Subject: Walking robot ant for technology lessons

Hello,

Our regional schools office will tender for a kit that pupils aged twelve and up build and then program: a six-legged robot ant with feelers and jaws. We expect to order 1,000 kits a year. Pupils should finish one in six hours, without soldering. Schools must be able to buy any single piece as a spare and fit it themselves.

It has to walk forwards and backwards and steer on desks and smooth indoor floors, at 70 mm/s or more, and stay standing when switched off. Somebody will hold a leg while it runs, and that must not break anything. Feelers and jaws are set by hand and should stay put. It should react to light, follow a line on the floor and count its own steps, and pupils should be able to rearrange its sensors by hand.

Each robot is stored complete in a compartment of 280 x 260 x 110 mm, whatever position its limbs are in. With its battery it may weigh 260 g, because class sets travel by parcel.

Schools already own two things that it must take. One is the rechargeable 9 V block with its own USB charging socket: 650 mAh, 26.5 x 17.5 mm, 47 mm long over the snaps, which are 12.7 mm apart. One charge must last three hours. The other is a controller board in the Nano format, 43 x 18 mm, with two rows of 15 pins at 2.54 mm, 15.24 mm between rows.

The maker we have in mind is a small hobby-kit firm that cuts its own sheet. It can pay for a handful of small, simple moulds and no large ones, and two people pack everything.

The price in the tender is capped at 95 euros a kit before tax, without battery, so please aim for parts and making at 55 euros.

Kind regards,
Schools Equipment Office

---

**Six legs from two motors**

At the 260 g limit the ant weighs 2.55 N. It walks on three feet at a time: two corner feet on one side and the middle foot on the other. The middle foot then carries about half, 1.3 N. That is my load case for walking. The other case is a pupil who holds a leg.

The obvious layout has two servos in each leg. Twelve 9 g servos weigh 108 g against 20 g for two small gear motors. As drawn, the ant comes to 232 g with two motors, so servos would make it 320 g, and they would eat the cost aim. A single motor for all legs is cheaper still but cannot steer. I take one motor on each side and let a mechanism make the step.

Each leg is a rigid pair of plates on a fixed ball at the hip. A bent shaft turns above it, with its bend 25 mm straight over the hip ball. The bent end runs through two more balls between the plates. The one at the thigh, in round seats, tips the leg up and down. The one at the knee slides in a slot, so that it steers the leg without fighting the first. The leg's plane always holds the hip and the bend above it, so the leg stays upright.

The shaft must lean further than its bend, or the leg would spin right round. I lean it 27° outward. A bend of 11.5° then swings the middle leg by asin(sin 11.5° / sin 27°) = 26° each way. It also nods the leg by about 7°, which lifts a foot 78 mm out by roughly 10 mm.

Three parallel shafts in a row would be simplest. But neighbouring legs work half a turn apart, so their feet approach each other by 32 mm each, and a leg is 8 mm thick. The hips would need 72 mm between them. My hips stand 24 mm apart along the body, so a parallel row adds 96 mm to a 250 mm ant and overruns the 280 mm box. I fan the legs 34° apart instead.

The corner shafts get a smaller bend, 8.2°, for 18° of swing. Where the legs change over, two neighbouring feet then come within about 14 mm of each other. With 11.5° they would be 6 mm apart, less than one leg's thickness.

**Gears whose axes meet**

The five shafts of a side (rear leg, motor, middle leg, idler, front leg) lie on one cone, 17° apart in plan. Neighbours are 7.7° out of parallel, so the gears taper by 3.8°. All have 14 teeth of module 0.5, which puts their centres 7 mm apart just under the belly. The idler makes the front leg turn the same way as the others. One acetal moulding serves all legs and idlers. A second fits the motor's 3 mm shaft. A dimple marks the tooth to be timed.

Lifting the middle foot's load takes 1.3 N x 4.9 mm = 0.006 N m at the shaft. I double that for friction, to 0.013. The motor is rated for 0.026 N m at 65 rpm. Stalled, it gives 0.19 N m, or 54 N on a tooth at 3.5 mm radius. That is about 100 MPa in the tooth root, and acetal will not stand it. The motor driver therefore limits the current to 0.15 A. Torque stops at 0.065 N m, tooth load at 19 N and root stress near 34 MPa.

The leg shafts are 2 mm stainless spring steel wire, bent to shape. The foot's load pushes the thigh ball with 1.3 x 78 / 34 = 3 N, about 28 mm beyond the bearing. That is 84 N mm on 0.785 mm³, or 107 MPa.

**Slanted shafts in flat sheet**

Moulding the body would need the large tools that the maker cannot pay for. Black acrylic, 2 mm thick and laser cut, needs no tool, and the same pass engraves the leg joints. Plywood cuts as well, but it would soak up the grease of the ball seats and wear. Acrylic is brittle, so I press nothing that carries load into the body plates. In walking, a hip lug, with 5 mm of width left at its screw hole, sees 3 N x 7 mm / 3.3 mm³, about 6 MPa.

A laser cuts square to the sheet, and the shafts lean. Drilling slanted holes would need a jig and time. I cut slots, and put turned brass bushings through both body plates, 12 mm apart. Each bushing is 3 mm outside with a 4 mm middle, whose sloping shoulders are trapped between the plates with 0.05 mm of play. The gearboxes are trapped in the same way. A brass bushing beside each motor gear takes the tooth force to the bottom plate and spares the gearbox. Sheet thickness varies, so the maker measures each sheet before cutting it; the slots allow for 0.1 mm.

The leg balls are 5 mm brass. Between plates 4 mm apart such a ball shows a 3.0 mm circle, so its seats are plain 3.1 mm holes. The feelers use 2.85 mm holes, and their screws squeeze the ball until it holds. Each jaw is pinched by its pivot screw, which has a locking patch.

One HDPE collar, 5 mm across, does three jobs: it stops each shaft from dropping, it is the roller in each foot, and it guides the feelers' wires. With the gears, a magnet arm and a silicone eye shade that makes five small moulds.

**Wires that pupils can move**

Twelve phototransistors plug in by hand: in four legs, both feelers, both jaws, as two eyes, and two upright. They meet on a small breadboard in the head. A ten-wire ribbon takes its columns back to the control board, which carries the Nano socket. Leg wires pass close to the hip ball, where they flex least, and then lie between the plates. The battery has a keyed plug of its own, so it does not fit the signal headers. Soldered joints and shrink sleeves are finished before packing.

Nothing ties the two sides together, so each idler carries a magnet that closes a reed switch once a turn. The program counts steps by it and holds the sides half a step apart.

**Building it and opening it**

Posts, control board, breadboard, reed switches and jaws go on the bottom plate. Motors and bushings stand in the upturned top plate, and nine screws close the body. Then come shafts, collars and gears. The feelers follow. Each leg is closed flat on the bench, slid onto its shaft and held by one screw from below, so a broken leg comes off quickly once its sensor's wires are unplugged. Opening the body is slower: the legs come off and the pressed gears must be pulled. That buys bearings without screws, but how a school pulls the gears is open (see single spares).

**Against the brief**

- Size: met, in 280 x 260 x 110 mm. About 250 mm long with a feeler straight ahead, 225 mm wide at full leg reach, up to 98 mm high with a feeler raised.
- Mass: to be weighed with the leg couplings that are still to come (see held leg). Without them it is 232 g with battery, which leaves 28 g for all six.
- Speed: to be tested. The corner feet stride 40 mm, twice a turn, which gives 87 mm/s at 65 rpm. The middle feet stride 68 mm. The rollers absorb part of the difference, and the rest is slip on rather slippery HDPE.
- Steering: to be tested. Both motors reverse and run at their own speeds. In a turn the sides drift out of step, and at worst the ant rocks on its two middle feet.
- Standing unpowered: met by calculation. The motor's 0.04 A of idle current equals 0.024 N m of drag, against 0.006 needed. If it stops with the two sides out of step, it may lean onto its front or rear feet.
- Held leg: missed, because a leg can break when the body is held down too; with the body free, when the leg carries no more than the ant's weight, to be tested. The teeth hold the limited torque by calculation, at 34 MPa against the 65 MPa or so at which acetal yields. The jolt of a rotor stopped at speed comes on top, and has still to be worked out from its inertia. Also, a corner foot rises at most 3.5 mm for each radian of its shaft, so it can see 65 N mm / 3.5 mm = 19 N, and more near the top and bottom of its step. That puts about 43 N on the thigh ball and 43 N x 7 mm / 3.3 mm³ = 91 MPa into a hip lug, which can crack, and 43 N x 28 mm / 0.785 mm³ = 1,530 MPa into the shaft, which can bend. Less current would not cure the ends of the step, nor those of the swing, where a foot held sideways strains the shaft too, so each leg still needs a sprung coupling to its shaft that holds in walking but yields up, down and sideways before lug or shaft is harmed. It adds parts, grams and cost, and must be in, and proven with the body held down and the foot held in each of these directions all through the step, before I release the kit. Its form and its spring force are still to be worked out, and the model does not have it. The driver cannot protect the gears from a pupil who forces a leg by hand, so the coupling must yield before the teeth too.
- Three hours: to be tested. 650 mAh allows 217 mA. Two motors at an estimated 70 mA and 15 LEDs at 2 mA leave 47 mA for everything else.
- 9 V block and Nano board: met. The block, 26.5 mm wide and 44.4 mm long without its snaps, lies between rails 26.7 mm apart and screw heads 46.6 mm apart; the board's two rows of 15 pins meet sockets 15.24 mm apart. The elastic band runs 1 mm from the block's charging socket and may have to be pushed aside for the plug.
- Light, line and step counting: sensors provided, to be tested with a program. Rearranging by hand: missed for the jaws. Eyes, upright sensors and the other sensors' wire pairs can be moved on the breadboard, but to take a sensor out of a jaw, a plate must come off. A plain slot from the sensor's hole to the biting edge, at the cost of a tooth, would let sensor and plug slide out together between the plates. But it would grip the sleeve on only part of its round, and nothing else holds the plug, which is 2.5 mm thick between plates 4 mm apart. A mouth that lets the sleeve through by hand, yet keeps it in while the ant walks, has still to be worked out and tried; the model has the closed hole.
- Feelers and jaws staying put: to be tested, since acrylic relaxes; their screws can be retightened.
- No soldering by pupils: met. Six hours: to be tested, with 122 screws to turn.
- Single spares: met for supply, and for changing what comes off without pulling a gear or magnet arm; every piece as packed can be supplied separately, the control board and the motors with their soldered parts. Changing the rest, gears and shafts included: not shown. Gears and magnet arms are pressed on their shafts, all but the motor gears closing into grooves, and a tool that pulls them off unharmed must be found and tried.
- Small moulds only: met, with five. 1,000 a year, packed by two people: not shown. That is about 20 kits a week, and the hours of making and packing in each must be added up.
- Cost: not costed; parts and making, couplings included, must be priced against the 55 euros, and the kit against the cap of 95. Two motors in place of twelve, cut sheet, one leg gear and one collar for three jobs serve it.

design.py (build123d, millimetres) builds the pieces and their assembly, and ends with product, the parts list, where each made piece names the folder of its shop programs. Its other words: bodies: what moves as one, the first standing still; joins: how the copies of a body hold; joints: a tree, each at 0 in the pose drawn; loops: pins that close a linkage; couples: gears, screws, belts and cables; cables: drawn only; order: each copy with the way it comes from, and how far; show: about six seconds of the product at work; yearly: how many are made in a year; spec: the ratings, loads, sizes and flows of such a product; drives: what moves each axis; balances: it walks, flies, swims or balances. Part 1 of 2:

FILE: design.py
"""Six-legged walking ant: two gear motors turn six bent shafts, and each shaft rocks one leg about a ball at its hip."""
from collections import defaultdict
from math import acos, cos, degrees, hypot, radians, sin, sqrt, tan

from build123d import *


# Sheet and fasteners. Heights on the body count from the upper face of the bottom plate.
SHEET, SHEET_TOLERANCE = 2, 0.1  # each sheet is measured before it is cut
GAP = 4  # between the two plates of a limb: one short spacer
DECK = 12  # between the body plates: one long spacer
TOP = DECK + SHEET
GROOVE_W, GROOVE_DEEP = 0.3, 0.3
M2, M2_PITCH, SCREW_HOLE = 2, 0.4, 2.2
HEAD_D, HEAD_HIGH, KEY_AF = 3.6, 1.3, 1.3  # button head for a 1.3 mm hexagon key
SHORT_SCREW = 3.5  # two of them leave 1 mm between their tips in a short spacer
PIVOT_SCREW = 6  # of a mandible
SUNK_D, SUNK_HIGH, SUNK_LONG = 4.48, 1.24, 8  # ISO 10642 head, flush under the battery; of nylon, too soft to split the acrylic
SPACER_D, SPACER_ROOT, SPACER_RIBS = 3.2, 3.1, 12
LONG_SPACER_AF = 4
BALL_D, BALL_HIGH, BALL_SEAT = 5, 4, 3.1
ROD_D, ROD_BORE, ROD_PRESS_BORE, ROD_CHAMFER = 2, 2.05, 1.92, 0.3
COLLAR_D, COLLAR_LONG = 5, 3.6
LEAD_IN, LEAD_IN_SIDE = 0.3, 0.15  # of pressed bores and of the bushings' ends: along and across
PIN_LONG, PIN_HOLE = 8, 2.2

# Drive. The five shafts of a side lie on one cone; "at" is a distance from its apex along a shaft.
HIP_RADIUS, HIP_Y = 43, 30.5
HIP_Z = GAP + BALL_HIGH / 2
TILT = 27  # of each shaft from the vertical
SIN_TILT, COS_TILT, TAN_TILT = sin(radians(TILT)), cos(radians(TILT)), tan(radians(TILT))
FAN = 17  # from one shaft to the next, seen from above
BEND_OVER_HIP = 25
CONE_Y = HIP_Y - HIP_RADIUS
APEX_Z = HIP_Z + BEND_OVER_HIP - HIP_RADIUS / TAN_TILT
BEND_AT = HIP_RADIUS / SIN_TILT
SIDES = {"right": -1, "left": 1}
LEGS = {"rear": -2 * FAN, "middle": 0, "front": 2 * FAN}
MOTOR_AZIMUTH, IDLER_AZIMUTH = -FAN, FAN
CORNER_BEND, MIDDLE_BEND, BEND_R, CRANK_ARM = 8.2, 11.5, 8, 31
CRANK_ANGLE = -86.8  # of the corner cranks from the lowest foot; the middle ones stand half a turn on
MODULE, TEETH, FACE, BACKLASH, TIP_CLEARANCE, PRESSURE_ANGLE = 0.5, 14, 4, 0.16, 0.2, 20
GEAR_AT = MODULE * TEETH / 2 / (SIN_TILT * sin(radians(FAN / 2)))
GEAR_FOOT = GEAR_AT - FACE / 2
HUB_D, HUB_CHAMFER, GEAR_LONG, DRAFT, ROOT_ROUND = 4, 0.4, 6.2, 1, 0.25
MOTOR_HUB_D, MOTOR_GEAR_LONG = 5.2, 5.5
FLAT_DEEP = 0.4  # the flat that times each gear on its shaft
RING_D, RING_W, RING_AT = 1.8, 0.8, 1.5  # the groove into which a pressed-on gear closes, and its place over the gear's foot
PRESS = ROD_D - ROD_PRESS_BORE
END_PLAY = 0.1
SEAT_PLAY = 0.1  # of bushings and motors in the plates: nothing is forced into the acrylic
SLANT_PLAY = SEAT_PLAY + SHEET_TOLERANCE * TAN_TILT  # along a slanted seat
PLUG_GRIP = 0.08  # of the plates on the hollow plugs
BUSH_D, BUSH_LONG = 3, 21.5
BUSH_AT = GEAR_FOOT + GEAR_LONG + END_PLAY
BUSH_BODY_D, BUSH_PLAY = 4, 0.05  # the thicker middle, trapped between the body plates
BUSH_LOW = (BUSH_D / 2 * SIN_TILT - APEX_Z) / COS_TILT - BUSH_AT  # the roots of its two shoulders, over its foot
BUSH_HIGH = (DECK - BUSH_D / 2 * SIN_TILT - APEX_Z) / COS_TILT - BUSH_AT - BUSH_PLAY
BUSH_CONE = (BUSH_BODY_D - BUSH_D) / 2 * TAN_TILT  # each shoulder slopes so that it lies flat on its plate
COLLAR_AT = BUSH_AT + BUSH_LONG + END_PLAY  # once the gear is home, the collar is slid down onto a feeler of both end plays
MAGNET_D, MAGNET_HIGH, MAGNET_R = 4, 2, 3.5  # off the idler's axis, so that it closes the reed switch once a turn
ARM_WALL, ARM_BOSS = 0.8, 1  # of the arm that carries it; the boss stops on the gear, which covers the magnet
ARM_T = ARM_WALL + MAGNET_HIGH
ARM_AT = GEAR_FOOT - ARM_BOSS - ARM_T
IDLER_LONG, IDLER_FLAT = 35, GEAR_FOOT + GEAR_LONG - ARM_AT
CRANK_STEM = BEND_AT - GEAR_FOOT
MOTOR_W, MOTOR_T, GEARBOX_LONG, MOTOR_LONG = 12, 10, 9, 23.5  # N20 gear motor
GEARBOX_R, MOTOR_BOSS_D, MOTOR_BOSS_HIGH = 0.8, 4, 0.6
MOTOR_SHAFT_D, MOTOR_FLAT, MOTOR_SHAFT_LONG, MOTOR_FLAT_LONG = 3, 0.5, 10, 8
MOTOR_TAGS = 7  # between the solder tags
MOTOR_NOTCH = (1.2, 3, 1.3)  # for the leads, beside the can: outward from its axis, length, depth
# The gearbox is trapped between the body plates: its face rests on the lower one, and its back stands just under the upper one
MOTOR_AT = (DECK - MOTOR_W / 2 * SIN_TILT - APEX_Z) / COS_TILT - GEARBOX_LONG - END_PLAY
MOTOR_TIP = MOTOR_AT - MOTOR_SHAFT_LONG  # the motor's gear is pressed on until the floor of its bore meets this end
MOTOR_BUSH_D, MOTOR_BUSH_LONG, MOTOR_BUSH_BORE = 6, 4.7, 3.05  # passes the tooth force to the bottom plate, next to the gear
MOTOR_BUSH_AT = MOTOR_AT - MOTOR_BOSS_HIGH - END_PLAY - MOTOR_BUSH_LONG
MOTOR_IDLE_A, MOTOR_STALL_A, MOTOR_STALL_NM, MOTOR_RATED_NM, MOTOR_RPM = 0.04, 0.36, 0.19, 0.026, 65
MOTOR_LIMIT_A = 0.15  # set on the driver, so that a held leg does not strip the gears
MOTOR_PEAK_NM = round(MOTOR_STALL_NM * (MOTOR_LIMIT_A - MOTOR_IDLE_A) / (MOTOR_STALL_A - MOTOR_IDLE_A), 3)

# Leg, from the hip ball: outward and upward
LEG_SPACERS = [(2.2, 7.1), (11.8, 37.8), (32.4, 32.2), (66.2, -22.6)]
THIGH_BALL = (5, 33.9)
KNEE_SLOT = [(10.5, 50.3), (15.7, 48.1)]
FOOT = (77.9, -28)
LEG_JOINTS = [  # outer and inner end of each engraved joint, from the knee down
    ((16.8, 51.9), (15.5, 42)), ((49.3, 15.8), (44.3, 13.2)), ((60.8, -12.7), (56.6, -14.2)),
    ((65, -18.3), (61, -20.3)), ((68.7, -22.9), (66, -25.7)), ((73.8, -25.8), (72.8, -29))]
COXA = [(-3, 4.4), (1, 4.7), (5.3, 2.2)]
THIGH_BACK = [(-1.1, 17), (1.5, 30), (3.6, 40), (5.6, 46.5), (8, 51.3), (10.6, 53.3), (13.6, 53.7)]
THIGH_FRONT = [(14.3, 37.2), (11.1, 24), (7.6, 10)]
HIP_END = [(3.4, -2.2), (0, -4.1), (-3.5, -1.5)]
SEGMENT_BACKS = [[(22, 46.7), (30, 38.2), (40, 27.5), (46.3, 20.5)], [(50.8, 14.7), (53.3, 9.3), (56, 2), (59, -7.5)],
                 [(63.2, -15.1)], [(67.4, -20.1)], [(71.5, -23.9)]]
SEGMENT_FRONTS = [[(22, 35.2), (30, 26.6), (37, 19.1), (41, 15.2)], [(47, 8), (50, 1.8), (52.6, -5.3), (55, -12)],
                  [(59, -18.4)], [(63.6, -24)], [(69.8, -28.4)]]
CLAW = [(77.6, -25.7), (79.7, -26.7), (79.9, -28.8), (78, -30), (75.5, -29.6)]

# Antenna, from its ball: forward and upward
ANTENNA_BALL = (72.3, 8.7)
ANTENNA_POSE = {"right": (-36.4, 4, 3), "left": (28.5, -4, -2)}  # heading, droop, roll
ANTENNA_SPACERS = [(3.7, -2.4), (-4.1, 1.2), (27.7, 28.6), (56.9, -0.5)]
ANTENNA_ROLLER = (4.6, 8.7)
ANTENNA_SEAT = 2.85  # tighter than a leg's: the screws on each side of it set how hard the plates squeeze the ball
ANTENNA_JOINTS = [
    ((35, 35), (31.8, 29.7)), ((39.6, 28), (35, 24.7)), ((43, 22.7), (38, 19.2)), ((46, 17.8), (41.2, 14.3)), ((49.3, 13.2), (44.7, 9.2)),
    ((52.8, 8.7), (48.3, 4.5)), ((56.3, 4.2), (52, 0)), ((60.2, 0), (56, -4.4)), ((64.7, -4.2), (60, -8.7))]
SCAPE_ROOT = [(5.8, 2.4), (-4, 3.6)]
SCAPE_BACK = [(1.5, 8.6), (10, 17.9), (18, 27), (24, 33), (29, 36.2), (32.5, 36.6)]
SCAPE_FRONT = (16.5, 14)
ANTENNA_BASE = [(6, -2.2), (4.1, -4.6), (-1, -3.9), (-5.4, -0.9), (-6.2, 2)]
ANTENNA_TIP = [(68.3, -7.8), (70.3, -12), (68.3, -14.3), (65, -13)]

# Mandible, from its pivot: forward and outward
MANDIBLE_PIVOT = (79.5, 10)
MANDIBLE_POSE = {"right": 5.5, "left": 0}
MANDIBLE_OPEN, MANDIBLE_CLOSE = 64, 23  # to where it meets a long spacer, and from its pose to where it meets its twin
MANDIBLE_SPACERS = [(0, 0), (15, 0.3)]
MANDIBLE_BACK = [(3.5, -5.2), (-2, -5.5), (-6, 0), (0, 6), (8.5, 5.4), (15.5, 3.1), (20, -0.8), (21.8, -6.7)]
MANDIBLE_TEETH = [(15.8, -4.7), (15.5, -7), (11.5, -5), (11.1, -6.8), (7.5, -5)]

# Body, left half
ABDOMEN = [(-105.7, 0), (-103.5, 7.5), (-97, 15.5), (-90, 20.7), (-82, 24.6), (-74, 26.4), (-66, 26.6), (-56, 24.8), (-48, 21), (-41, 16), (-35.5, 12.3)]
HEAD = [(37, 9.8), (39, 16.8), (42, 21.9), (47, 25), (53, 25.7), (62, 24.6), (70, 21.7), (77, 18.1), (82, 12.7), (84.8, 6), (85.4, 0)]
WAIST, NECK = (-31, 12), (32, 10.3)
THORAX_RIM, THORAX_SPAN = 38, 45  # radius about the cone's axis, and degrees to each side
HIP_LUG_W, HIP_LUG_ROOT = 7.2, 3
MOTOR_LUG_R, MOTOR_LUG_OUT, MOTOR_LUG_ROOT, CORNER_RELIEF = 8.1, 1.5, 2, 0.5
MIDDLE_SPACER = (0, 0)
LONG_SPACERS = [(-103, 0), (-69.5, -23.8), (-69.5, 23.8), (-26.2, 0), MIDDLE_SPACER, (24, 0), (71, 0), (73.5, -17.4), (73.5, 17.4)]
HEAD_WINDOW = (44, 66.5, 26.6)  # rear, front, width
REED_D, REED_LONG, REED_SPAN = 2.5, 15, 19  # its glass, and the distance between its two sockets
REED_Y, REED_MOUTH, REED_DROP = 3.3, -3, 1.4  # it lies close under the belly, between the two rows of gears
REED_SOCKETS = [(end * REED_SPAN / 2, REED_Y) for end in (-1, 1)]

# Battery: IEC 6LR61 block with snaps 12.7 apart
BATTERY_LONG, BATTERY_W, BATTERY_HIGH, BATTERY_R, BATTERY_FRONT = 44.4, 26.5, 17.5, 2.5, 21
SNAP_PITCH, SNAP_D, SNAP_LONG, CLIP_T, CLIP_HIGH = 12.7, 5.7, 2.6, 2, 10.5
BATTERY_CAP, SEAM, CHARGE_LAMP = 2, 0.2, (3, 9.5)  # the end cap beyond the wrapper; the lamp's hole from the snaps' end and from the middle
BATTERY_Z = TOP  # flat on the top plate, between two screw heads that stop it lengthwise
BAND_X, BAND_T = 16.9, 1.2
HOLDER_SPACERS = [(-1, 16.2), (13.5, 16.2)]
HOLDER_EDGE = [(13.5, 18.5), (6, 18.6), (-1.5, 18.6), (-5, 16.8), (-10.2, 15.2), (-14.5, 16.2)]  # waisted at the motor

# Electronics: headers, sockets and breadboard on the 2.54 mm grid
PITCH, POST, POST_LONG, PAD_HOLE = 2.54, 0.6, 6, 1
BOARD_X, BOARD_W, BOARD_T, BOARD_R = (-90.6, -49), 39.6, 2, 2
BOARD_HOLES = [(x, y) for x in (-80.9, -52.1) for y in (-16.6, 16.6)]
BOARD_TOP = GAP + BOARD_T
SOCKET_HIGH = 8.5
SOCKET_TOP = BOARD_TOP + SOCKET_HIGH
MODULE_X, MODULE_ROWS, MODULE_LONG, MODULE_W, MODULE_T = -68.9, 6 * PITCH, 43, 17.8, 1.6  # Arduino Nano format
SOCKETS = {  # x, rows, pins in a row
    "Module socket": [(MODULE_X - MODULE_ROWS / 2, 1, 15), (MODULE_X + MODULE_ROWS / 2, 1, 15)],
    "LED socket": [(-57.2, 2, 15)],
    "Digital socket": [(-80.9, 2, 6)],
    "Analogue socket": [(-86.6, 2, 8)]}
HEADER_X, HEADER_EDGE, HEADER_BODY = -51.8, 12.45, 2.8  # middle of the pads, y of the outer pins, from the pads to the insulator
HEADERS = {"Short front header": (-1, 4), "Front header": (1, 5)}  # side, pins in a row
HEADER_Y = {kind: side * (HEADER_EDGE - (pins - 1) * PITCH / 2) for kind, (side, pins) in HEADERS.items()}
HEADER_ROWS = [HEADER_Y[kind] + (k - (pins - 1) / 2) * PITCH for kind, (_, pins) in HEADERS.items() for k in range(pins)]
# The battery has a keyed JST PH socket of its own. It stands on a tongue of the board, under a hole through which its plug goes in
LEAD_SOCKET, TONGUE_W, TONGUE_END, TONGUE_R = (-32.4, -PITCH / 2), 7, -28.9, 1
PH_BODY, PH_WALL, PH_FLOOR, PH_KEY, PH_MATED = (5.9, 4.5, 6), 0.55, 1.2, 2.6, 8
PH_PITCH, PH_POST, PH_HOLE, PH_PIN_Y = 2, 0.5, 0.75, 0.55
PH_PINS = [(end * PH_PITCH / 2, PH_PIN_Y) for end in (-1, 1)]
LEAD_HOLE = (PH_BODY[0] + 0.6, PH_BODY[1] + 0.6)
SWITCH, SWITCH_W, SWITCH_HIGH, CAP_D = (-86.8, 13.9), 5.8, 5.5, 3.6
SWITCH_PINS = [(x, y) for y in (-2.25, 2.25) for x in (-2, 0, 2)]  # two change-over poles
CAP_PROUD, CAP_TRAVEL = 1.2, 1  # latched down, a cap stands over the top plate and clear of the case; it lets go 0.7 lower
STEM_W, STEM_HIGH, STEM_GRIP = 2, 2.8, 0.04
RED_LEDS, BUTTON_Y = (4, 7, 10), 2.5 * PITCH
PLUG_T, MALE_PLUG_LONG, FEMALE_PLUG_LONG = 2.5, 14, 11
BREADBOARD_X, BREADBOARD = 58.2, (15, 30, 8.5)  # 5 x 11 contacts; the leftmost column is spare
SENSOR_D, SENSOR_LONG, SLEEVE_D, SLEEVE_LONG, SLEEVE_BORE = 3, 5.2, 4.3, 5, 4  # a sleeve's wall is squeezed by a quarter in a bore, or between a limb's plates
LEG_SENSOR = ((41, 21.3), -52)  # where its plug starts, and its direction
ANTENNA_SENSOR = ((58.3, -1.7), -43)
FLOOR_SENSOR, FLOOR_HEADING = (10, -1.5), 17  # its hole in the lower mandible plate, and the direction of its plug
FLOOR_STALK, FLOOR_DROP, LEAD_R = 3, 1.4, 2
UPRIGHT_STALK = 7.5
EYE_Y, EYE_Z, EYE_LEAN, EYE_PROUD = 22.9, 26.3, 40, 0.6
SHADE_D, SHADE_HIGH, SHADE_WAIST, SHADE_GAP = 11.6, 5, 7.5, 1
WIRE_D, THIN_WIRE_D = 1.2, 1

BASE = (Align.CENTER, Align.CENTER, Align.MIN)
HANG = (Align.CENTER, Align.CENTER, Align.MAX)


def fan_point(side, azimuth, radius):
    """A point in plan, at a radius from the axis of that side's cone."""
    return radius * sin(radians(azimuth)), side * (CONE_Y + radius * cos(radians(azimuth)))


def fan_radius(z):
    """How far the shafts are from the cone's axis at this height."""
    return (z - APEX_Z) * TAN_TILT


def fan_spot(side, azimuth, radius):
    """A place in plan with its x pointing outward."""
    return Location(fan_point(side, azimuth, radius), side * (90 - azimuth))


def station(side, azimuth, at):
    """A place on a shaft: z up the shaft, x outward."""
    return Pos(0, side * CONE_Y, APEX_Z) * Rot(Z=side * (90 - azimuth)) * Rot(Y=TILT) * Pos(Z=at)


def grid(rows, pins):
    return [((r - (rows - 1) / 2) * PITCH, (p - (pins - 1) / 2) * PITCH) for r in range(rows) for p in range(pins)]


def both_sides(points):
    return [(x, side * y) for side in SIDES.values() for x, y in points]


def bowed(a, b, bow):
    """Three points of an arc from a to b that bows to the left."""
    across = Vector(a[1] - b[1], b[0] - a[0]).normalized() * bow
    return a, ((a[0] + b[0]) / 2 + across.X, (a[1] + b[1]) / 2 + across.Y), b


LEG_LINES = [COXA, bowed(*LEG_JOINTS[0], 0.7), *(bowed(*ends, 0.4) for ends in LEG_JOINTS[1:])]
ANTENNA_LINES = [bowed(*SCAPE_ROOT, -1.2), *(bowed(*ends, 0.4) for ends in ANTENNA_JOINTS)]
HEAD_LINE = bowed((HEAD[0][0], -HEAD[0][1]), HEAD[0], 0.7)


def grooves(lines):
    with BuildSketch() as cuts:
        for points in lines:
            SlotArc(Edge.make_three_point_arc(*points), GROOVE_W)
    return cuts.sketch


def body_outline():
    rear, front = (fan_point(1, a, THORAX_RIM) for a in (-THORAX_SPAN, THORAX_SPAN))
    with BuildSketch() as outline:
        with BuildLine():
            Spline(*ABDOMEN, tangents=[(0, 1), (1, -0.9)])
            ThreePointArc(ABDOMEN[-1], WAIST, rear)
            ThreePointArc(rear, fan_point(1, 0, THORAX_RIM), front)
            ThreePointArc(front, NECK, HEAD[0])
            Spline(*HEAD, tangents=[(0.15, 1), (0, -1)])
            mirror(about=Plane.XZ)
        make_face()
    return outline.sketch


def bush_slots(z, spare):
    """The slots of the slanted bushings, for a plate whose middle is at z. Their play lies at the end (spare: 1 outer, -1 inner) that a standing leg does not load."""
    with BuildSketch() as slots:
        with Locations(*[fan_spot(side, a, fan_radius(z) + spare * SLANT_PLAY / 2) for side in SIDES.values() for a in (*LEGS.values(), IDLER_AZIMUTH)]):
            SlotOverall(BUSH_D / COS_TILT + SHEET * TAN_TILT + SLANT_PLAY, BUSH_D + SEAT_PLAY)
    return slots.sketch


def on_rim(corners):
    """Those of the corners at which lugs leave the thorax's rim."""
    end = fan_point(1, THORAX_SPAN, THORAX_RIM)[0] - 0.1
    return [v for v in corners if abs(hypot(v.X, abs(v.Y) - CONE_Y) - THORAX_RIM) < 0.01 and abs(v.X) < end]


def lower_motor_window():
    """x counts from the cone's axis. From outside in: the gearbox's lowest edge, the motor's bushing, and a notch that lets the shaft through."""
    outer = fan_radius(0) + MOTOR_W / 2 / COS_TILT + SEAT_PLAY / 2
    ledge = (MOTOR_AT + APEX_Z * COS_TILT) / SIN_TILT  # the gearbox's face rests on this edge
    bush_r, notch_r = (MOTOR_BUSH_D + SEAT_PLAY) / 2, MOTOR_SHAFT_D / 2 + 2 * SEAT_PLAY
    bush_end = fan_radius(-SHEET) - sqrt(bush_r**2 - notch_r**2) * (1 / COS_TILT - 1)
    with BuildSketch() as window:
        with Locations((ledge, 0)):
            Rectangle(outer - ledge, MOTOR_T + SEAT_PLAY, align=(Align.MIN, Align.CENTER))
        fillet(window.vertices().group_by(Axis.X)[-1], GEARBOX_R)
        with Locations(*both_sides([(ledge + CORNER_RELIEF, (MOTOR_T + SEAT_PLAY) / 2)])):
            Circle(CORNER_RELIEF)
        for end, radius in ((bush_end, bush_r), (MOTOR_TIP * SIN_TILT, notch_r)):
            SlotCenterPoint(((end + ledge) / 2, 0), (end, 0), 2 * radius)
    return window.sketch


def upper_motor_window():
    """It keys the can by its flats, and is too small for the gearbox."""
    slant, flat = (SHEET * TAN_TILT + SLANT_PLAY) / 2, (MOTOR_T + SEAT_PLAY) / 2
    end, corner = MOTOR_W / 2 / COS_TILT + slant, sqrt(MOTOR_W**2 - MOTOR_T**2) / 2 / COS_TILT + slant
    with BuildSketch() as window:
        with BuildLine():
            ThreePointArc((corner, -flat), (end, 0), (corner, flat))
            Line((corner, flat), (-corner, flat))
            ThreePointArc((-corner, flat), (-end, 0), (-corner, -flat))
            Line((-corner, -flat), (corner, -flat))
        make_face()
    return window.sketch


def make_bottom_plate():
    with BuildPart() as plate:
        with BuildSketch() as outline:
            add(body_outline())
            with Locations(*[fan_spot(side, a, HIP_RADIUS - HIP_LUG_W / 2) for side in SIDES.values() for a in LEGS.values()]):
                SlotCenterToCenter(HIP_LUG_W, HIP_LUG_W)
            fillet(on_rim(outline.vertices()), HIP_LUG_ROOT)
            hips = [fan_point(1, a, HIP_RADIUS) for a in LEGS.values()]
            with Locations(*LONG_SPACERS, *BOARD_HOLES, *both_sides([*hips, MANDIBLE_PIVOT])):
                Circle(SCREW_HOLE / 2, mode=Mode.SUBTRACT)
            add(bush_slots(-SHEET / 2, -1), mode=Mode.SUBTRACT)
            with Locations(*[fan_spot(side, MOTOR_AZIMUTH, 0) for side in SIDES.values()]):
                add(lower_motor_window(), mode=Mode.SUBTRACT)
            with Locations(*both_sides(REED_SOCKETS)):
                Rectangle(PLUG_T, PLUG_T - PLUG_GRIP, mode=Mode.SUBTRACT)
        extrude(amount=SHEET)
    return plate.part


def make_top_plate():
    middle = DECK + SHEET / 2
    motor, (notch_out, notch_long, notch_deep) = fan_radius(middle), MOTOR_NOTCH
    with BuildPart() as plate:
        with BuildSketch() as outline:
            add(body_outline())
            with Locations(*[fan_spot(side, MOTOR_AZIMUTH, motor + MOTOR_LUG_OUT) for side in SIDES.values()]):
                Circle(MOTOR_LUG_R)
            fillet(on_rim(outline.vertices()), MOTOR_LUG_ROOT)
            with Locations(*LONG_SPACERS, *both_sides([*HOLDER_SPACERS, ANTENNA_BALL])):
                Circle(SCREW_HOLE / 2, mode=Mode.SUBTRACT)
            add(bush_slots(middle, 1), mode=Mode.SUBTRACT)
            with Locations(*[fan_spot(side, MOTOR_AZIMUTH, motor) for side in SIDES.values()]):
                add(upper_motor_window(), mode=Mode.SUBTRACT)
            with Locations(*[fan_spot(side, MOTOR_AZIMUTH, motor + notch_out) * Pos(Y=side * MOTOR_T / 2) for side in SIDES.values()]):
                RectangleRounded(notch_long, 2 * notch_deep, THIN_WIRE_D * 0.8, mode=Mode.SUBTRACT)
            for x, rows, pins in (socket for kind in SOCKETS.values() for socket in kind):
                with Locations((x, 0)):
                    Rectangle(rows * PITCH + 0.8, pins * PITCH + 0.8, mode=Mode.SUBTRACT)
            with Locations(*both_sides([SWITCH])):
                Circle(CAP_D / 2 + 0.3, mode=Mode.SUBTRACT)
            with Locations(LEAD_SOCKET):
                RectangleRounded(*LEAD_HOLE, 0.5, mode=Mode.SUBTRACT)
            rear, front, width = HEAD_WINDOW
            with Locations(((rear + front) / 2, 0)):
                RectangleRounded(front - rear, width, 2, mode=Mode.SUBTRACT)
        extrude(amount=SHEET)
        with Locations((*MIDDLE_SPACER, SHEET)):
            CounterSinkHole(SCREW_HOLE / 2, SUNK_D / 2, counter_sink_angle=90)
        extrude(Pos(Z=SHEET) * grooves([HEAD_LINE]), -GROOVE_DEEP, dir=(0, 0, 1), mode=Mode.SUBTRACT)
    return plate.part


def make_leg_plate_a():
    with BuildPart() as plate:
        with BuildSketch():
            with BuildLine():
                Spline(COXA[2], *HIP_END, COXA[0])
                Spline(COXA[0], *THIGH_BACK, LEG_JOINTS[0][0])
                Spline(LEG_JOINTS[0][1], *THIGH_FRONT, COXA[2])
                for upper, lower, back, front in zip(LEG_JOINTS, LEG_JOINTS[1:], SEGMENT_BACKS, SEGMENT_FRONTS):
                    Spline(upper[0], *back, lower[0])
                    Spline(upper[1], *front, lower[1])
                Spline(LEG_JOINTS[-1][0], *CLAW, LEG_JOINTS[-1][1])
            make_face()
            with Locations(*LEG_SPACERS):
                Circle(SCREW_HOLE / 2, mode=Mode.SUBTRACT)
            with Locations((0, 0), THIGH_BALL):
                Circle(BALL_SEAT / 2, mode=Mode.SUBTRACT)
            SlotCenterPoint((Vector(KNEE_SLOT[0]) + Vector(KNEE_SLOT[1])) / 2, KNEE_SLOT[1], BALL_SEAT, mode=Mode.SUBTRACT)
            with Locations(FOOT):
                Circle(PIN_HOLE / 2, mode=Mode.SUBTRACT)
        extrude(amount=SHEET)
        extrude(Pos(Z=SHEET) * grooves(LEG_LINES), -GROOVE_DEEP, dir=(0, 0, 1), mode=Mode.SUBTRACT)
    return plate.part


def make_leg_plate_b():
    return mirror(make_leg_plate_a(), Plane.YZ)


def make_antenna_plate_a():
    with BuildPart() as plate:
        with BuildSketch():
            with BuildLine():
                Spline(SCAPE_ROOT[0], *ANTENNA_BASE, SCAPE_ROOT[1])
                Spline(SCAPE_ROOT[1], *SCAPE_BACK, ANTENNA_JOINTS[0][0])
                ThreePointArc(SCAPE_ROOT[0], SCAPE_FRONT, ANTENNA_JOINTS[0][1])
                for upper, lower in zip(ANTENNA_JOINTS, ANTENNA_JOINTS[1:]):
                    ThreePointArc(*bowed(upper[0], lower[0], 0.3))
                    ThreePointArc(*bowed(upper[1], lower[1], -0.4))
                Spline(ANTENNA_JOINTS[-1][0], *ANTENNA_TIP, ANTENNA_JOINTS[-1][1])
            make_face()
            with Locations(*ANTENNA_SPACERS):
                Circle(SCREW_HOLE / 2, mode=Mode.SUBTRACT)
            Circle(ANTENNA_SEAT / 2, mode=Mode.SUBTRACT)
            with Locations(ANTENNA_ROLLER):
                Circle(PIN_HOLE / 2, mode=Mode.SUBTRACT)
        extrude(amount=SHEET)
        extrude(Pos(Z=SHEET) * grooves(ANTENNA_LINES), -GROOVE_DEEP, dir=(0, 0, 1), mode=Mode.SUBTRACT)
    return plate.part


def make_antenna_plate_b():
    return mirror(make_antenna_plate_a(), Plane.YZ)


def make_upper_mandible_plate():
    with BuildPart() as plate:
        with BuildSketch():
            with BuildLine():
                Spline(*MANDIBLE_BACK)
                Polyline(MANDIBLE_BACK[-1], *MANDIBLE_TEETH, MANDIBLE_BACK[0])
            make_face()
            with Locations(*MANDIBLE_SPACERS):
                Circle(SCREW_HOLE / 2, mode=Mode.SUBTRACT)
        extrude(amount=SHEET, dir=(0, 0, 1))
    return plate.part


def make_lower_mandible_plate():
    with BuildPart() as plate:
        add(make_upper_mandible_plate())
        with Locations(FLOOR_SENSOR):
            Hole(SLEEVE_BORE / 2)
    return plate.part


def make_battery_holder():
    """A rail beside the battery; the band goes down behind a tip at each end and runs along under it."""
    inner, end, tip = BATTERY_W / 2 + 0.1, BAND_X - BAND_T / 2, BAND_X + BAND_T / 2
    notch, outer = inner + BAND_T + 0.1, HOLDER_EDGE[-1][1]
    with BuildPart() as holder:
        with BuildSketch():
            with BuildLine():
                Polyline((-tip, outer), (-tip, notch), (-end, notch), (-end, inner), (end, inner), (end, notch), (tip, notch), (tip, outer))
                Spline((tip, outer), *HOLDER_EDGE, (-tip, outer))
            make_face()
            with Locations(*HOLDER_SPACERS):
                Circle(SCREW_HOLE / 2, mode=Mode.SUBTRACT)
        extrude(amount=SHEET, dir=(0, 0, 1))
    return holder.part


def make_ball():
    with BuildPart() as ball:
        Sphere(BALL_D / 2)
        Box(BALL_D + 1, BALL_D + 1, BALL_HIGH, mode=Mode.INTERSECT)
        Hole(ROD_BORE / 2)
    return ball.part


def make_bushing():
    bore, end, body = ROD_BORE / 2, BUSH_D / 2, BUSH_BODY_D / 2
    with BuildPart() as bushing:
        with BuildSketch(Plane.XZ):
            Polygon((bore, 0), (end - LEAD_IN_SIDE, 0), (end, LEAD_IN), (end, BUSH_LOW), (body, BUSH_LOW + BUSH_CONE), (body, BUSH_HIGH - BUSH_CONE),
                    (end, BUSH_HIGH), (end, BUSH_LONG - LEAD_IN), (end - LEAD_IN_SIDE, BUSH_LONG), (bore, BUSH_LONG), align=None)
        revolve(axis=Axis.Z)
    return bushing.part


def make_motor_bushing():
    with BuildPart() as bushing:
        Cylinder(MOTOR_BUSH_D / 2, MOTOR_BUSH_LONG, align=BASE)
        Hole(MOTOR_BUSH_BORE / 2)
        chamfer(bushing.edges().filter_by(GeomType.CIRCLE).group_by(Axis.Z)[-1], LEAD_IN)
    return bushing.part


def ring_groove(z):
    with BuildSketch(Plane.XY.offset(z + RING_AT)) as ring:
        Circle(ROD_D)
        Circle(RING_D / 2, mode=Mode.SUBTRACT)
    return ring.sketch


def crank(bend):
    """A shaft that comes up z and is bent towards x at the origin."""
    with BuildPart() as shaft:
        with BuildLine(Plane.XZ) as path:
            FilletPolyline((0, -CRANK_STEM), (0, 0), (CRANK_ARM * sin(radians(bend)), CRANK_ARM * cos(radians(bend))), radius=BEND_R)
        with BuildSketch(Plane.XY.offset(-CRANK_STEM)):
            Circle(ROD_D / 2)
        sweep(path=path.line)
        chamfer(shaft.edges().filter_by(GeomType.CIRCLE).group_by(Axis.Z)[0] + shaft.edges().filter_by(GeomType.CIRCLE).group_by(Axis.Z)[-1], ROD_CHAMFER)
        with Locations((ROD_D / 2 - FLAT_DEEP, 0, -CRANK_STEM)):
            Box(ROD_D, ROD_D, GEAR_LONG, align=(Align.MIN, Align.CENTER, Align.MIN), mode=Mode.SUBTRACT)
        extrude(ring_groove(-CRANK_STEM), RING_W, dir=(0, 0, 1), mode=Mode.SUBTRACT)
    return shaft.part


def make_corner_crank():
    return crank(CORNER_BEND)


def make_middle_crank():
    return crank(MIDDLE_BEND)


def make_idler_shaft():
    with BuildPart() as shaft:
        Cylinder(ROD_D / 2, IDLER_LONG, align=BASE)
        chamfer(shaft.edges().filter_by(GeomType.CIRCLE), ROD_CHAMFER)
        with Locations((ROD_D / 2 - FLAT_DEEP, 0, 0)):
            Box(ROD_D, ROD_D, IDLER_FLAT, align=(Align.MIN, Align.CENTER, Align.MIN), mode=Mode.SUBTRACT)
        for seat in (ARM_AT, GEAR_FOOT):
            extrude(ring_groove(seat - ARM_AT), RING_W, dir=(0, 0, 1), mode=Mode.SUBTRACT)
    return shaft.part


def toothed_outline(size):
    """Involute teeth, one of them on x; size scales them along the pitch cone."""
    pitch = MODULE * TEETH / 2
    base, tip, root = pitch * cos(radians(PRESSURE_ANGLE)), pitch + MODULE, pitch - MODULE - TIP_CLEARANCE
    involute = lambda r: degrees(tan(acos(base / r)) - acos(base / r))
    half = lambda r: 90 / TEETH - degrees(BACKLASH / 4 / pitch) + involute(pitch) - involute(max(r, base))
    at = lambda r, angle: (size * r * cos(radians(angle)), size * r * sin(radians(angle)))
    with BuildSketch() as outline:
        with BuildLine():
            for tooth in range(TEETH):
                middle = tooth * 360 / TEETH
                for way in (-1, 1):
                    Line(at(root + ROOT_ROUND, middle + way * half(root)), at(base, middle + way * half(base)))
                    ThreePointArc(*[at(r, middle + way * half(r)) for r in (base, pitch + MODULE / 5, tip)])
                Line(at(tip, middle - half(tip)), at(tip, middle + half(tip)))
                ThreePointArc(at(root + ROOT_ROUND, middle + half(root)), at(root, middle + 180 / TEETH), at(root + ROOT_ROUND, middle + 360 / TEETH - half(root)))
        make_face()
    return outline.sketch


def flatted(shaft_d, flat, wider=0):
    with BuildSketch() as section:
        Circle((shaft_d - PRESS) / 2 + wider)
        with Locations((shaft_d / 2 - flat + wider, 0)):
            Rectangle(shaft_d, shaft_d, align=(Align.MIN, Align.CENTER), mode=Mode.SUBTRACT)
    return section.sketch


def flatted_bore(shaft_d, flat, floor, mouth):
    """A press fit on a shaft with a flat, with its lead-in at the top."""
    with BuildPart() as bore:
        extrude(Pos(Z=floor) * flatted(shaft_d, flat), mouth - LEAD_IN - floor, dir=(0, 0, 1))
        loft([Pos(Z=mouth - LEAD_IN) * flatted(shaft_d, flat), Pos(Z=mouth) * flatted(shaft_d, flat, LEAD_IN_SIDE)], ruled=True)
    return bore.part


def gear(hub_d, length, shaft_d, flat, floor=0):
    """A slightly conical gear, pressed on a shaft with a flat; a dimple marks the tooth over the flat."""
    with BuildPart() as wheel:
        loft([toothed_outline(GEAR_FOOT / GEAR_AT), Pos(Z=FACE) * toothed_outline((GEAR_FOOT + FACE) / GEAR_AT)], ruled=True)
        with Locations((0, 0, FACE)):
            Cone(hub_d / 2, hub_d / 2 - (length - FACE) * tan(radians(DRAFT)), length - FACE, align=BASE)
        chamfer(wheel.edges().sort_by(Axis.Z)[-1], HUB_CHAMFER)
        add(flatted_bore(shaft_d, flat, floor, length), mode=Mode.SUBTRACT)
        with Locations((MODULE * (TEETH / 2 - 2.5), 0, 0)):
            Cone(0.45, 0.3, 0.3, align=BASE, mode=Mode.SUBTRACT)
    return wheel.part


def make_gear():
    """It stops on the end of the shaft's flat."""
    return gear(HUB_D, GEAR_LONG, ROD_D, FLAT_DEEP)


def make_motor_gear():
    return gear(MOTOR_HUB_D, MOTOR_GEAR_LONG, MOTOR_SHAFT_D, MOTOR_FLAT, MOTOR_TIP - GEAR_FOOT)


def make_magnet_arm():
    """Pressed on the idler's flat like its gear, so that the magnet stands under the marked tooth"""
    hub, lobe, pocket = HUB_D / 2, MAGNET_D / 2 + ARM_WALL, (MAGNET_D - PRESS) / 2
    flank = acos((hub - lobe) / MAGNET_R)
    with BuildPart() as arm:
        with BuildSketch():
            with BuildLine():
                near, far = ((x + r * cos(flank), r * sin(flank)) for x, r in ((0, hub), (MAGNET_R, lobe)))
                ThreePointArc(near, (-hub, 0), (near[0], -near[1]))
                ThreePointArc(far, (MAGNET_R + lobe, 0), (far[0], -far[1]))
                for way in (-1, 1):
                    Line((near[0], way * near[1]), (far[0], way * far[1]))
            make_face()
        extrude(amount=ARM_T, dir=(0, 0, 1))
        with Locations((0, 0, ARM_T)):
            Cylinder(hub - 0.1, ARM_BOSS, align=BASE)
        with Locations((MAGNET_R, 0, ARM_T)):
            Cylinder(pocket, MAGNET_HIGH, align=HANG, mode=Mode.SUBTRACT)
            Cone(pocket, pocket + LEAD_IN_SIDE, LEAD_IN, align=HANG, mode=Mode.SUBTRACT)
            Cylinder(pocket + LEAD_IN_SIDE, ARM_BOSS, align=BASE, mode=Mode.SUBTRACT)
        add(flatted_bore(ROD_D, FLAT_DEEP, 0, ARM_T + ARM_BOSS), mode=Mode.SUBTRACT)
    return arm.part


def make_collar():
    """Keeps a shaft from dropping through its bushing, rolls on the floor as a foot, or leads an antenna's wires."""
    with BuildPart() as collar:
        Cone(COLLAR_D / 2 - COLLAR_LONG * tan(radians(DRAFT)), COLLAR_D / 2, COLLAR_LONG, align=BASE)
        Hole(ROD_PRESS_BORE / 2)
        bore = ROD_PRESS_BORE / 2
        Cone(bore + LEAD_IN_SIDE, bore, LEAD_IN, align=BASE, mode=Mode.SUBTRACT)
        with Locations((0, 0, COLLAR_LONG)):
            Cone(bore, bore + LEAD_IN_SIDE, LEAD_IN, align=HANG, mode=Mode.SUBTRACT)
    return collar.part


def make_eye_shade():
    bore, rim, lip = SLEEVE_BORE / 2, SHADE_D / 2, SHADE_GAP / 2
    with BuildPart() as shade:
        with BuildSketch(Plane.XZ):
            with BuildLine():
                Polyline((SHADE_WAIST / 2, 0), (SHADE_WAIST / 2, lip), (rim, lip), (rim, lip + 0.3))
                SagittaArc((rim, lip + 0.3), (bore + 0.5, SHADE_HIGH / 2), -0.3)
                Polyline((bore + 0.5, SHADE_HIGH / 2), (bore, SHADE_HIGH / 2), (bore, 0))
                mirror(about=Plane.XZ)
            make_face()
        revolve(axis=Axis.Z)
    return shade.part


def make_control_board():
    pads = [(x + dx, y) for kind in SOCKETS.values() for x, rows, pins in kind for dx, y in grid(rows, pins)]
    pads += [(HEADER_X + dx, y) for dx, _ in grid(2, 1) for y in HEADER_ROWS]
    pads += [(x + dx, y + dy) for x, y in both_sides([SWITCH]) for dx, dy in SWITCH_PINS]
    with BuildPart() as board:
        with BuildSketch() as outline:
            with Locations((sum(BOARD_X) / 2, 0)):
                RectangleRounded(BOARD_X[1] - BOARD_X[0], BOARD_W, BOARD_R)
            with Locations((BOARD_X[1], LEAD_SOCKET[1])):
                Rectangle(TONGUE_END - BOARD_X[1], TONGUE_W, align=(Align.MIN, Align.CENTER))
            fillet([v for v in outline.vertices() if abs(v.Y - LEAD_SOCKET[1]) < TONGUE_W], TONGUE_R)
            with Locations(*[Vector(LEAD_SOCKET) + Vector(pin) for pin in PH_PINS]):
                Circle(PH_HOLE / 2, mode=Mode.SUBTRACT)
            with Locations(*BOARD_HOLES):
                Circle(SCREW_HOLE / 2, mode=Mode.SUBTRACT)
            with Locations(*pads):
                Circle(PAD_HOLE / 2, mode=Mode.SUBTRACT)
        extrude(amount=BOARD_T)
    return board.part


# Bought parts


def make_screw(length):
    with BuildPart() as screw:
        with BuildSketch(Plane.XZ):
            with BuildLine():
                Polyline((KEY_AF * 0.7, HEAD_HIGH), (0, HEAD_HIGH), (0, -length), (M2 / 2, -length), (M2 / 2, 0), (HEAD_D / 2, 0), (HEAD_D / 2, 0.3))
                SagittaArc((HEAD_D / 2, 0.3), (KEY_AF * 0.7, HEAD_HIGH), -0.15)
            make_face()
        revolve(axis=Axis.Z)
        with BuildSketch(Plane.XY.offset(HEAD_HIGH)):
            RegularPolygon(KEY_AF / 2, 6, major_radius=False)
        extrude(amount=-0.9, mode=Mode.SUBTRACT)
    return screw.part


def make_sunk_screw():
    with BuildPart() as screw:
        Cylinder(M2 / 2, SUNK_LONG, align=HANG)
        Cone(M2 / 2, SUNK_D / 2, SUNK_HIGH, align=HANG)
        with BuildSketch():
            RegularPolygon(KEY_AF / 2, 6, major_radius=False)
        extrude(amount=-0.75, mode=Mode.SUBTRACT)
    return screw.part


def make_short_spacer():
    with BuildPart() as spacer:
        with BuildSketch():
            with BuildLine():
                Spline(*[Vector((SPACER_ROOT if k % 2 else SPACER_D) / 2, 0).rotate(Axis.Z, k * 180 / SPACER_RIBS) for k in range(2 * SPACER_RIBS)], periodic=True)
            make_face()
            Circle(M2 / 2, mode=Mode.SUBTRACT)
        extrude(amount=GAP)
    return spacer.part


def make_long_spacer():
    with BuildPart() as spacer:
        with BuildSketch():
            RegularPolygon(LONG_SPACER_AF / 2, 6, major_radius=False)
            Circle(M2 / 2, mode=Mode.SUBTRACT)
        extrude(amount=DECK)
    return spacer.part


def make_pin():
    """ISO 8742. The three ridges in its middle third, 0.15 over size, bite into the collar; drawn plain"""
    with BuildPart() as pin:
        Cylinder(ROD_D / 2, PIN_LONG, align=BASE)
        chamfer(pin.edges().filter_by(GeomType.CIRCLE), 0.2)
    return pin.part


def make_gearbox():
    with BuildPart() as gearbox:
        Box(MOTOR_W, MOTOR_T, GEARBOX_LONG, align=BASE)
        fillet(gearbox.edges().filter_by(Axis.Z), GEARBOX_R)
        Cylinder(MOTOR_BOSS_D / 2, MOTOR_BOSS_HIGH, align=HANG)
        with Locations((0, 0, 2), (0, 0, 6)):  # the gaps between its three plates
            with GridLocations(MOTOR_W, 0, 2, 1):
                Box(1.5, MOTOR_T - 4, 2, align=BASE, mode=Mode.SUBTRACT)
        with Locations((0, 0, 3)):
            Cylinder(MOTOR_SHAFT_D / 2 + 0.02, 4, align=HANG, mode=Mode.SUBTRACT)
    return gearbox.part


def make_motor_can():
    with BuildPart() as can:
        with BuildSketch(Plane.XY.offset(GEARBOX_LONG)):
            Circle(MOTOR_W / 2)
            Rectangle(MOTOR_W, MOTOR_T, mode=Mode.INTERSECT)
        extrude(amount=MOTOR_LONG - GEARBOX_LONG)
        with Locations((0, 0, MOTOR_LONG)):
            Cylinder(MOTOR_BOSS_D / 2, MOTOR_BOSS_HIGH, align=BASE)
            with GridLocations(MOTOR_TAGS, 0, 2, 1):
                Box(0.4, 1.4, 1.5, align=BASE)
    return can.part


def make_motor_shaft():
    with BuildPart() as shaft:
        with Locations((0, 0, -MOTOR_SHAFT_LONG)):
            Cylinder(MOTOR_SHAFT_D / 2, MOTOR_SHAFT_LONG + 3, align=BASE)
        with Locations((MOTOR_SHAFT_D / 2 - MOTOR_FLAT, 0, MOTOR_FLAT_LONG - MOTOR_SHAFT_LONG)):
            Box(MOTOR_SHAFT_D, MOTOR_SHAFT_D, MOTOR_SHAFT_LONG, align=(Align.MIN, Align.CENTER, Align.MAX), mode=Mode.SUBTRACT)
    return shaft.part


def make_magnet():
    with BuildPart() as magnet:
        Cylinder(MAGNET_D / 2, MAGNET_HIGH, align=BASE)
        chamfer(magnet.edges().filter_by(GeomType.CIRCLE), 0.2)
    return magnet.part


def posts(points, length, z=0, across=POST):
    """Square contact posts that reach down from z."""
    return [Solid.make_box(across, across, length, Plane((x - across / 2, y - across / 2, z - length))) for x, y in points]


def bent_leads(paths):
    """Leads that start up z from the first point of each path."""
    with BuildPart() as leads:
        for points in paths:
            with BuildLine() as path:
                FilletPolyline(*points, radius=LEAD_R / 2)
            with BuildSketch(Plane.XY.offset(Vector(points[0]).Z)):
                with Locations(tuple(Vector(points[0]))[:2]):
                    Circle(POST / 2)
            sweep(path=path.line)
    return leads.part


def make_reed_switch():
    """Its 0.6 mm leads are bent into a staple, so that a socket carries each end."""
    x = REED_SPAN / 2
    with BuildPart() as reed:
        add(bent_leads([[(x, 0, -POST_LONG), (x, 0, REED_DROP), (-x, 0, REED_DROP), (-x, 0, -POST_LONG)]]))
        with Locations((0, 0, REED_DROP)):
            Cylinder(REED_D / 2, REED_LONG, rotation=(0, 90, 0))
    return reed.part


def make_socket(rows, pins):
    with BuildPart() as socket:
        Box(rows * PITCH, pins * PITCH, SOCKET_HIGH, align=BASE)
        add(posts(grid(rows, pins), POST_LONG + 0.5, SOCKET_HIGH), mode=Mode.SUBTRACT)
        add(posts(grid(rows, pins), 3))
    return socket.part


def make_front_header(pins):
    """Two rows of posts, bent forward over the board's edge."""
    with BuildPart() as header:
        with Locations((HEADER_BODY, 0, 0)):
            Box(PITCH, pins * PITCH, 2 * PITCH, align=(Align.MIN, Align.CENTER, Align.MIN))
        for x, _ in grid(2, 1):
            row, high = [(x, y) for _, y in grid(1, pins)], PITCH - x
            with Locations(*[(x - POST / 2, y, high) for x, y in row]):
                Box(HEADER_BODY + PITCH + POST_LONG - x, POST, POST, align=(Align.MIN, Align.CENTER, Align.CENTER))
            add(posts(row, high + 3, high))
    return header.part

def make_battery_socket():
    """JST B2B-PH-K. The slot in one wall takes the plug's rib."""
    length, width, high = PH_BODY
    with BuildPart() as socket:
        Box(*PH_BODY, align=BASE)
        with Locations((0, 0, PH_FLOOR)):
            Box(length - 2 * PH_WALL, width - 2 * PH_WALL, high, align=BASE, mode=Mode.SUBTRACT)
            Box(PH_KEY, width, high, align=(Align.CENTER, Align.MIN, Align.MIN), mode=Mode.SUBTRACT)
        add(posts(PH_PINS, high + 2, high - 1, PH_POST))
    return socket.part


def make_battery_plug():
    """JST PHR-2, as it sits in its socket."""
    (length, width, high), play = PH_BODY, 0.1
    with BuildPart() as plug:
        with Locations((0, 0, high)):
            Box(length - play, width, PH_MATED - high, align=BASE)
            Box(length - 2 * PH_WALL - play, width - 2 * PH_WALL - play, high - PH_FLOOR, align=HANG)
            Box(PH_KEY - play, width / 2, high - PH_FLOOR, align=(Align.CENTER, Align.MIN, Align.MAX))
        add(posts(PH_PINS, high, high, PH_POST), mode=Mode.SUBTRACT)
        add(posts(PH_PINS, 1, PH_MATED, 1.5), mode=Mode.SUBTRACT)
    return plug.part


def make_switch():
    with BuildPart() as switch:
        Box(SWITCH_W, SWITCH_W, SWITCH_HIGH, align=BASE)
        with Locations((0, 0, SWITCH_HIGH)):
            Box(STEM_W, STEM_W, STEM_HIGH, align=BASE)
        add(posts(SWITCH_PINS, 3))
    return switch.part


def make_switch_cap():
    with BuildPart() as cap:
        Cylinder(CAP_D / 2, TOP + CAP_PROUD - BOARD_TOP - SWITCH_HIGH - CAP_TRAVEL, align=BASE)
        Box(STEM_W - STEM_GRIP, STEM_W - STEM_GRIP, STEM_HIGH - CAP_TRAVEL, align=BASE, mode=Mode.SUBTRACT)
        fillet(cap.edges().sort_by(Axis.Z)[-1], 0.6)
    return cap.part


def make_button():
    with BuildPart() as button:
        Box(4.5, 4.5, 2.8, align=BASE)
        Cylinder(1.2, 4, align=BASE)
        add(posts(grid(2, 1), POST_LONG))
    return button.part


def make_led():
    with BuildPart() as led:
        with Locations((0, 0, 0.8)):
            Box(3.8, 2, 0.8, align=BASE)
            Box(3, 2, 4, align=BASE)
        fillet(led.edges().group_by(Axis.Z)[-1], 0.3)
        add(posts(grid(2, 1), POST_LONG, 1))
    return led.part


def make_module_board():
    with BuildPart() as board:
        with BuildSketch():
            RectangleRounded(MODULE_W, MODULE_LONG, 1)
            with GridLocations(MODULE_ROWS, 16 * PITCH, 2, 2):
                Circle(0.8, mode=Mode.SUBTRACT)
            with Locations(*[(x, -8 * PITCH + 0.4) for x, _ in grid(3, 1)]):
                Circle(PAD_HOLE / 2, mode=Mode.SUBTRACT)
            with GridLocations(MODULE_ROWS, PITCH, 2, 15):
                Circle(PAD_HOLE / 2, mode=Mode.SUBTRACT)
        extrude(amount=MODULE_T)
    return board.part


def make_module_strip():
    with BuildPart() as strip:
        Box(PITCH, 15 * PITCH, PITCH, align=BASE)
        add(posts(grid(1, 15), POST_LONG + PITCH + MODULE_T + 1, PITCH + MODULE_T + 1))
    return strip.part


def make_module_chip():
    with BuildPart() as chip:
        Box(7, 7, 1.2, align=BASE)
        with PolarLocations(4, 4):
            with GridLocations(0, 0.8, 1, 8):
                Box(1, 0.35, 0.5, align=BASE)
    return chip.part


def make_module_crystal():
    with BuildPart() as crystal:
        with BuildSketch():
            RectangleRounded(2.5, 3.2, 0.4)
        extrude(amount=0.8)
    return crystal.part


def make_module_capacitor():
    with BuildPart() as capacitor:
        Box(1.6, 0.8, 0.7, align=BASE)
    return capacitor.part


def make_module_usb():
    """USB-C receptacle: mouth 8.34 x 2.56, with its tongue."""
    with BuildPart() as usb:
        with BuildSketch(Plane.XZ):
            with Locations((0, 1.6)):
                RectangleRounded(8.94, 3.2, 1.2)
        extrude(amount=7.3)
        with BuildSketch(Plane.XZ):
            with Locations((0, 1.6)):
                RectangleRounded(8.34, 2.56, 1)
                Rectangle(6.7, 0.7, mode=Mode.SUBTRACT)
        extrude(amount=6.2, mode=Mode.SUBTRACT)
    return usb.part


def make_breadboard():
    with BuildPart() as board:
        Box(*BREADBOARD, align=BASE)
        add(posts(grid(5, 11), POST_LONG + 0.5, BREADBOARD[2]), mode=Mode.SUBTRACT)
    return board.part


def make_male_plug():
    with BuildPart() as plug:
        Box(2 * PLUG_T, PLUG_T, MALE_PLUG_LONG, align=BASE)
        with Locations(*[(x, 0, MALE_PLUG_LONG) for x, _ in grid(2, 1)]):
            Box(1.8, 1.8, 1, align=HANG, mode=Mode.SUBTRACT)
        add(posts(grid(2, 1), POST_LONG))
    return plug.part


def make_female_plug(contacts):
    """Its mouth is at z = 0; the wires leave at the far end."""
    with BuildPart() as plug:
        Box(contacts * PLUG_T, PLUG_T, FEMALE_PLUG_LONG, align=HANG)
        with Locations(*[(x, 0, -FEMALE_PLUG_LONG) for x, _ in grid(contacts, 1)]):
            Box(1.8, 1.8, 1, align=BASE, mode=Mode.SUBTRACT)
        add(posts(grid(contacts, 1), POST_LONG + 0.5), mode=Mode.SUBTRACT)
    return plug.part


def sensor(seat, leads):
    """A 3 mm phototransistor that stands on the place seat."""
    with BuildPart() as lens:
        Cylinder(SENSOR_D / 2, SENSOR_LONG - SENSOR_D / 2, align=BASE)
        with Locations((0, 0, SENSOR_LONG - SENSOR_D / 2)):
            Sphere(SENSOR_D / 2)
    with BuildPart() as whole:
        add(seat * lens.part)
        add(leads)
    return whole.part


UPRIGHT_SEAT = Pos(Z=UPRIGHT_STALK)
FLOOR_SEAT = Pos(Z=FLOOR_STALK) * Rot(X=-90) * Pos(Z=FLOOR_DROP)
EYE_COLUMN = 4 * PITCH
EYE_CENTRE = Pos(EYE_Y - EYE_COLUMN, 0, EYE_Z - BREADBOARD[2]) * Rot(Y=EYE_LEAN)
EYE_SEAT = EYE_CENTRE * Pos(Z=EYE_PROUD + SHADE_HIGH / 2 - SENSOR_LONG)


def spot(place, *point):
    return (place * Pos(*point)).position


def make_light_sensor():
    return sensor(Pos(), posts(grid(2, 1), POST_LONG + 0.5, 0.5))


def make_upright_sensor():
    return sensor(UPRIGHT_SEAT, posts(grid(2, 1), UPRIGHT_STALK + POST_LONG + 0.5, UPRIGHT_STALK + 0.5))


def make_floor_sensor():
    return sensor(FLOOR_SEAT, bent_leads([[(x, 0, -POST_LONG), (x, 0, FLOOR_STALK), spot(FLOOR_SEAT, x * 0.8, 0, 0.5)] for x, _ in grid(2, 1)]))


def make_eye_sensor():
    return sensor(EYE_SEAT, bent_leads([[(x, 0, -POST_LONG), (x, 0, 4), *(spot(EYE_SEAT, x * 0.8, 0, z) for z in (-4, 0.5))] for x, _ in grid(2, 1)]))


def make_sleeve():
    with BuildPart() as sleeve:
        Cylinder(SLEEVE_D / 2, SLEEVE_LONG, align=BASE)
        Hole(SENSOR_D / 2)
    return sleeve.part


def make_limb_sleeve():
    """The same sleeve as it sits, flattened between the two plates of a limb; that squeeze alone holds sensor and plug."""
    with BuildPart() as sleeve:
        with BuildSketch():
            RectangleRounded(SLEEVE_D + 0.3, GAP + PLUG_GRIP, 1.4)
            Circle(SENSOR_D / 2, mode=Mode.SUBTRACT)
        extrude(amount=SLEEVE_LONG)
    return sleeve.part


def make_battery():
    """Its foot is at x = 0 and its snaps point backward."""
    with BuildPart() as battery:
        with BuildSketch(Plane.YZ):
            RectangleRounded(BATTERY_W, BATTERY_HIGH, BATTERY_R)
        extrude(amount=-BATTERY_LONG)
        fillet(battery.edges().group_by(Axis.X)[0] + battery.edges().group_by(Axis.X)[-1], 0.7)
        with BuildSketch(Plane.YZ):
            RectangleRounded(BATTERY_W - 3, BATTERY_HIGH - 3, BATTERY_R - 1)
        extrude(amount=-0.5, mode=Mode.SUBTRACT)
        with BuildSketch(Plane.YZ.offset(-BATTERY_LONG)):
            with GridLocations(SNAP_PITCH, 0, 2, 1):
                Circle(SNAP_D / 2)
        extrude(amount=-SNAP_LONG)
        with Locations((4 - BATTERY_LONG, 0, BATTERY_HIGH / 2)):  # micro-USB charging port
            Box(1.9, 6.9, 5, align=HANG, mode=Mode.SUBTRACT)
        with Locations((CHARGE_LAMP[0] - BATTERY_LONG, CHARGE_LAMP[1], BATTERY_HIGH / 2)):
            Hole(0.5, 1)
        with BuildSketch(Plane.YZ.offset(-BATTERY_CAP)):  # the wrapper's edge, and the seam of the case's halves beyond it
            Rectangle(BATTERY_W + 1, BATTERY_HIGH + 1)
            RectangleRounded(BATTERY_W - 2 * SEAM, BATTERY_HIGH - 2 * SEAM, BATTERY_R - SEAM, mode=Mode.SUBTRACT)
        extrude(amount=-SEAM, mode=Mode.SUBTRACT)
        with GridLocations(0, BATTERY_W, 1, 2):
            Box(2 * BATTERY_CAP, 2 * SEAM, SEAM, mode=Mode.SUBTRACT)
    return battery.part


def make_battery_clip():
    with BuildPart() as clip:
        with BuildSketch(Plane.YZ):
            SlotOverall(BATTERY_W - 1, CLIP_HIGH)
        extrude(amount=-CLIP_T)
        with BuildSketch(Plane.YZ):
            with GridLocations(SNAP_PITCH, 0, 2, 1):
                Circle(SNAP_D / 2 + 1)
                Circle(SNAP_D / 2, mode=Mode.SUBTRACT)
        extrude(amount=SNAP_LONG - 0.5)
    return clip.part


def make_band():
    """As it sits: twice over the battery, and along under each holder. z = 0 is the battery's middle."""
    low = TOP + GAP - BAND_T - BATTERY_Z - BATTERY_HIGH / 2
    with BuildSketch(Plane.YZ) as arch:
        with Locations((0, -BATTERY_HIGH / 2)):
            RectangleRounded(BATTERY_W + 2 * BAND_T, 2 * (BATTERY_HIGH + BAND_T), BATTERY_R + BAND_T)
            RectangleRounded(BATTERY_W, 2 * BATTERY_HIGH, BATTERY_R, mode=Mode.SUBTRACT)
    with BuildPart() as band:
        for end in (-1, 1):
            extrude(Pos(X=end * BAND_X) * arch.sketch, BAND_T / 2, both=True)
        split(bisect_by=Plane.XY.offset(low))
        with Locations(*[(0, side * (BATTERY_W + BAND_T) / 2, low) for side in SIDES.values()]):
            Box(2 * BAND_X, BAND_T, BAND_T, align=BASE)
    return band.part


# Where everything stands


def toward(place, *direction):
    return spot(place, *direction) - place.position


def crank_of(leg):
    """Name, bend and angle of that leg's crank."""
    return ("Middle crank", MIDDLE_BEND, CRANK_ANGLE + 180) if leg == "middle" else ("Corner crank", CORNER_BEND, CRANK_ANGLE)


def leg_pose(side, leg):
    """The leg's plane holds the hip ball and the crank's bent arm. Gives the leg's place, and those of its two sliding balls."""
    _, bend, angle = crank_of(leg)
    arm = station(side, LEGS[leg], BEND_AT) * Rot(Z=angle) * Rot(Y=bend)
    hip, along = Vector(*fan_point(side, LEGS[leg], HIP_RADIUS), HIP_Z), toward(arm, 0, 0, 1)
    rise = BEND_OVER_HIP * along.Z
    to_thigh = sqrt(rise**2 - BEND_OVER_HIP**2 + hypot(*THIGH_BALL) ** 2) - rise
    thigh = (spot(arm, 0, 0, to_thigh) - hip).normalized()
    place = Plane(hip, x_dir=thigh, z_dir=along.cross(Vector(0, 0, 1))).location * Rot(Z=-degrees(acos(THIGH_BALL[0] / hypot(*THIGH_BALL))))
    slot_start, slot_end = (spot(place, *end, 0) for end in KNEE_SLOT)
    across = toward(place, 0, 0, 1).cross(slot_end - slot_start)
    to_knee = (slot_start - arm.position).dot(across) / along.dot(across)
    return place, arm * Pos(Z=to_thigh), arm * Pos(Z=to_knee)


RIDE = COLLAR_D / 2 - min(spot(leg_pose(1, leg)[0], *FOOT, 0).Z for leg in LEGS)
BODY = Pos(Z=RIDE)
FLIP = Rot(Y=180)
UP, DOWN = Vector(0, 0, 1), Vector(0, 0, -1)

places, bodies = defaultdict(list), defaultdict(list)
# Every "press" between a pin or lead and a socket, plug or breadboard is the grip of a spring contact
joins, joints, loops, couples, drives, cables, order = [], [], [], [], [], [], []


def put(piece, place, body="frame"):
    """Sets a copy at its place in the product, and gives its name."""
    places[piece].append(place)
    bodies[body].append(name := f"{piece}-{len(places[piece])}")
    return name


def step(copies, way, travel=12):
    return {"put": copies if isinstance(copies, list) else [copies], "from": way, "travel": travel}
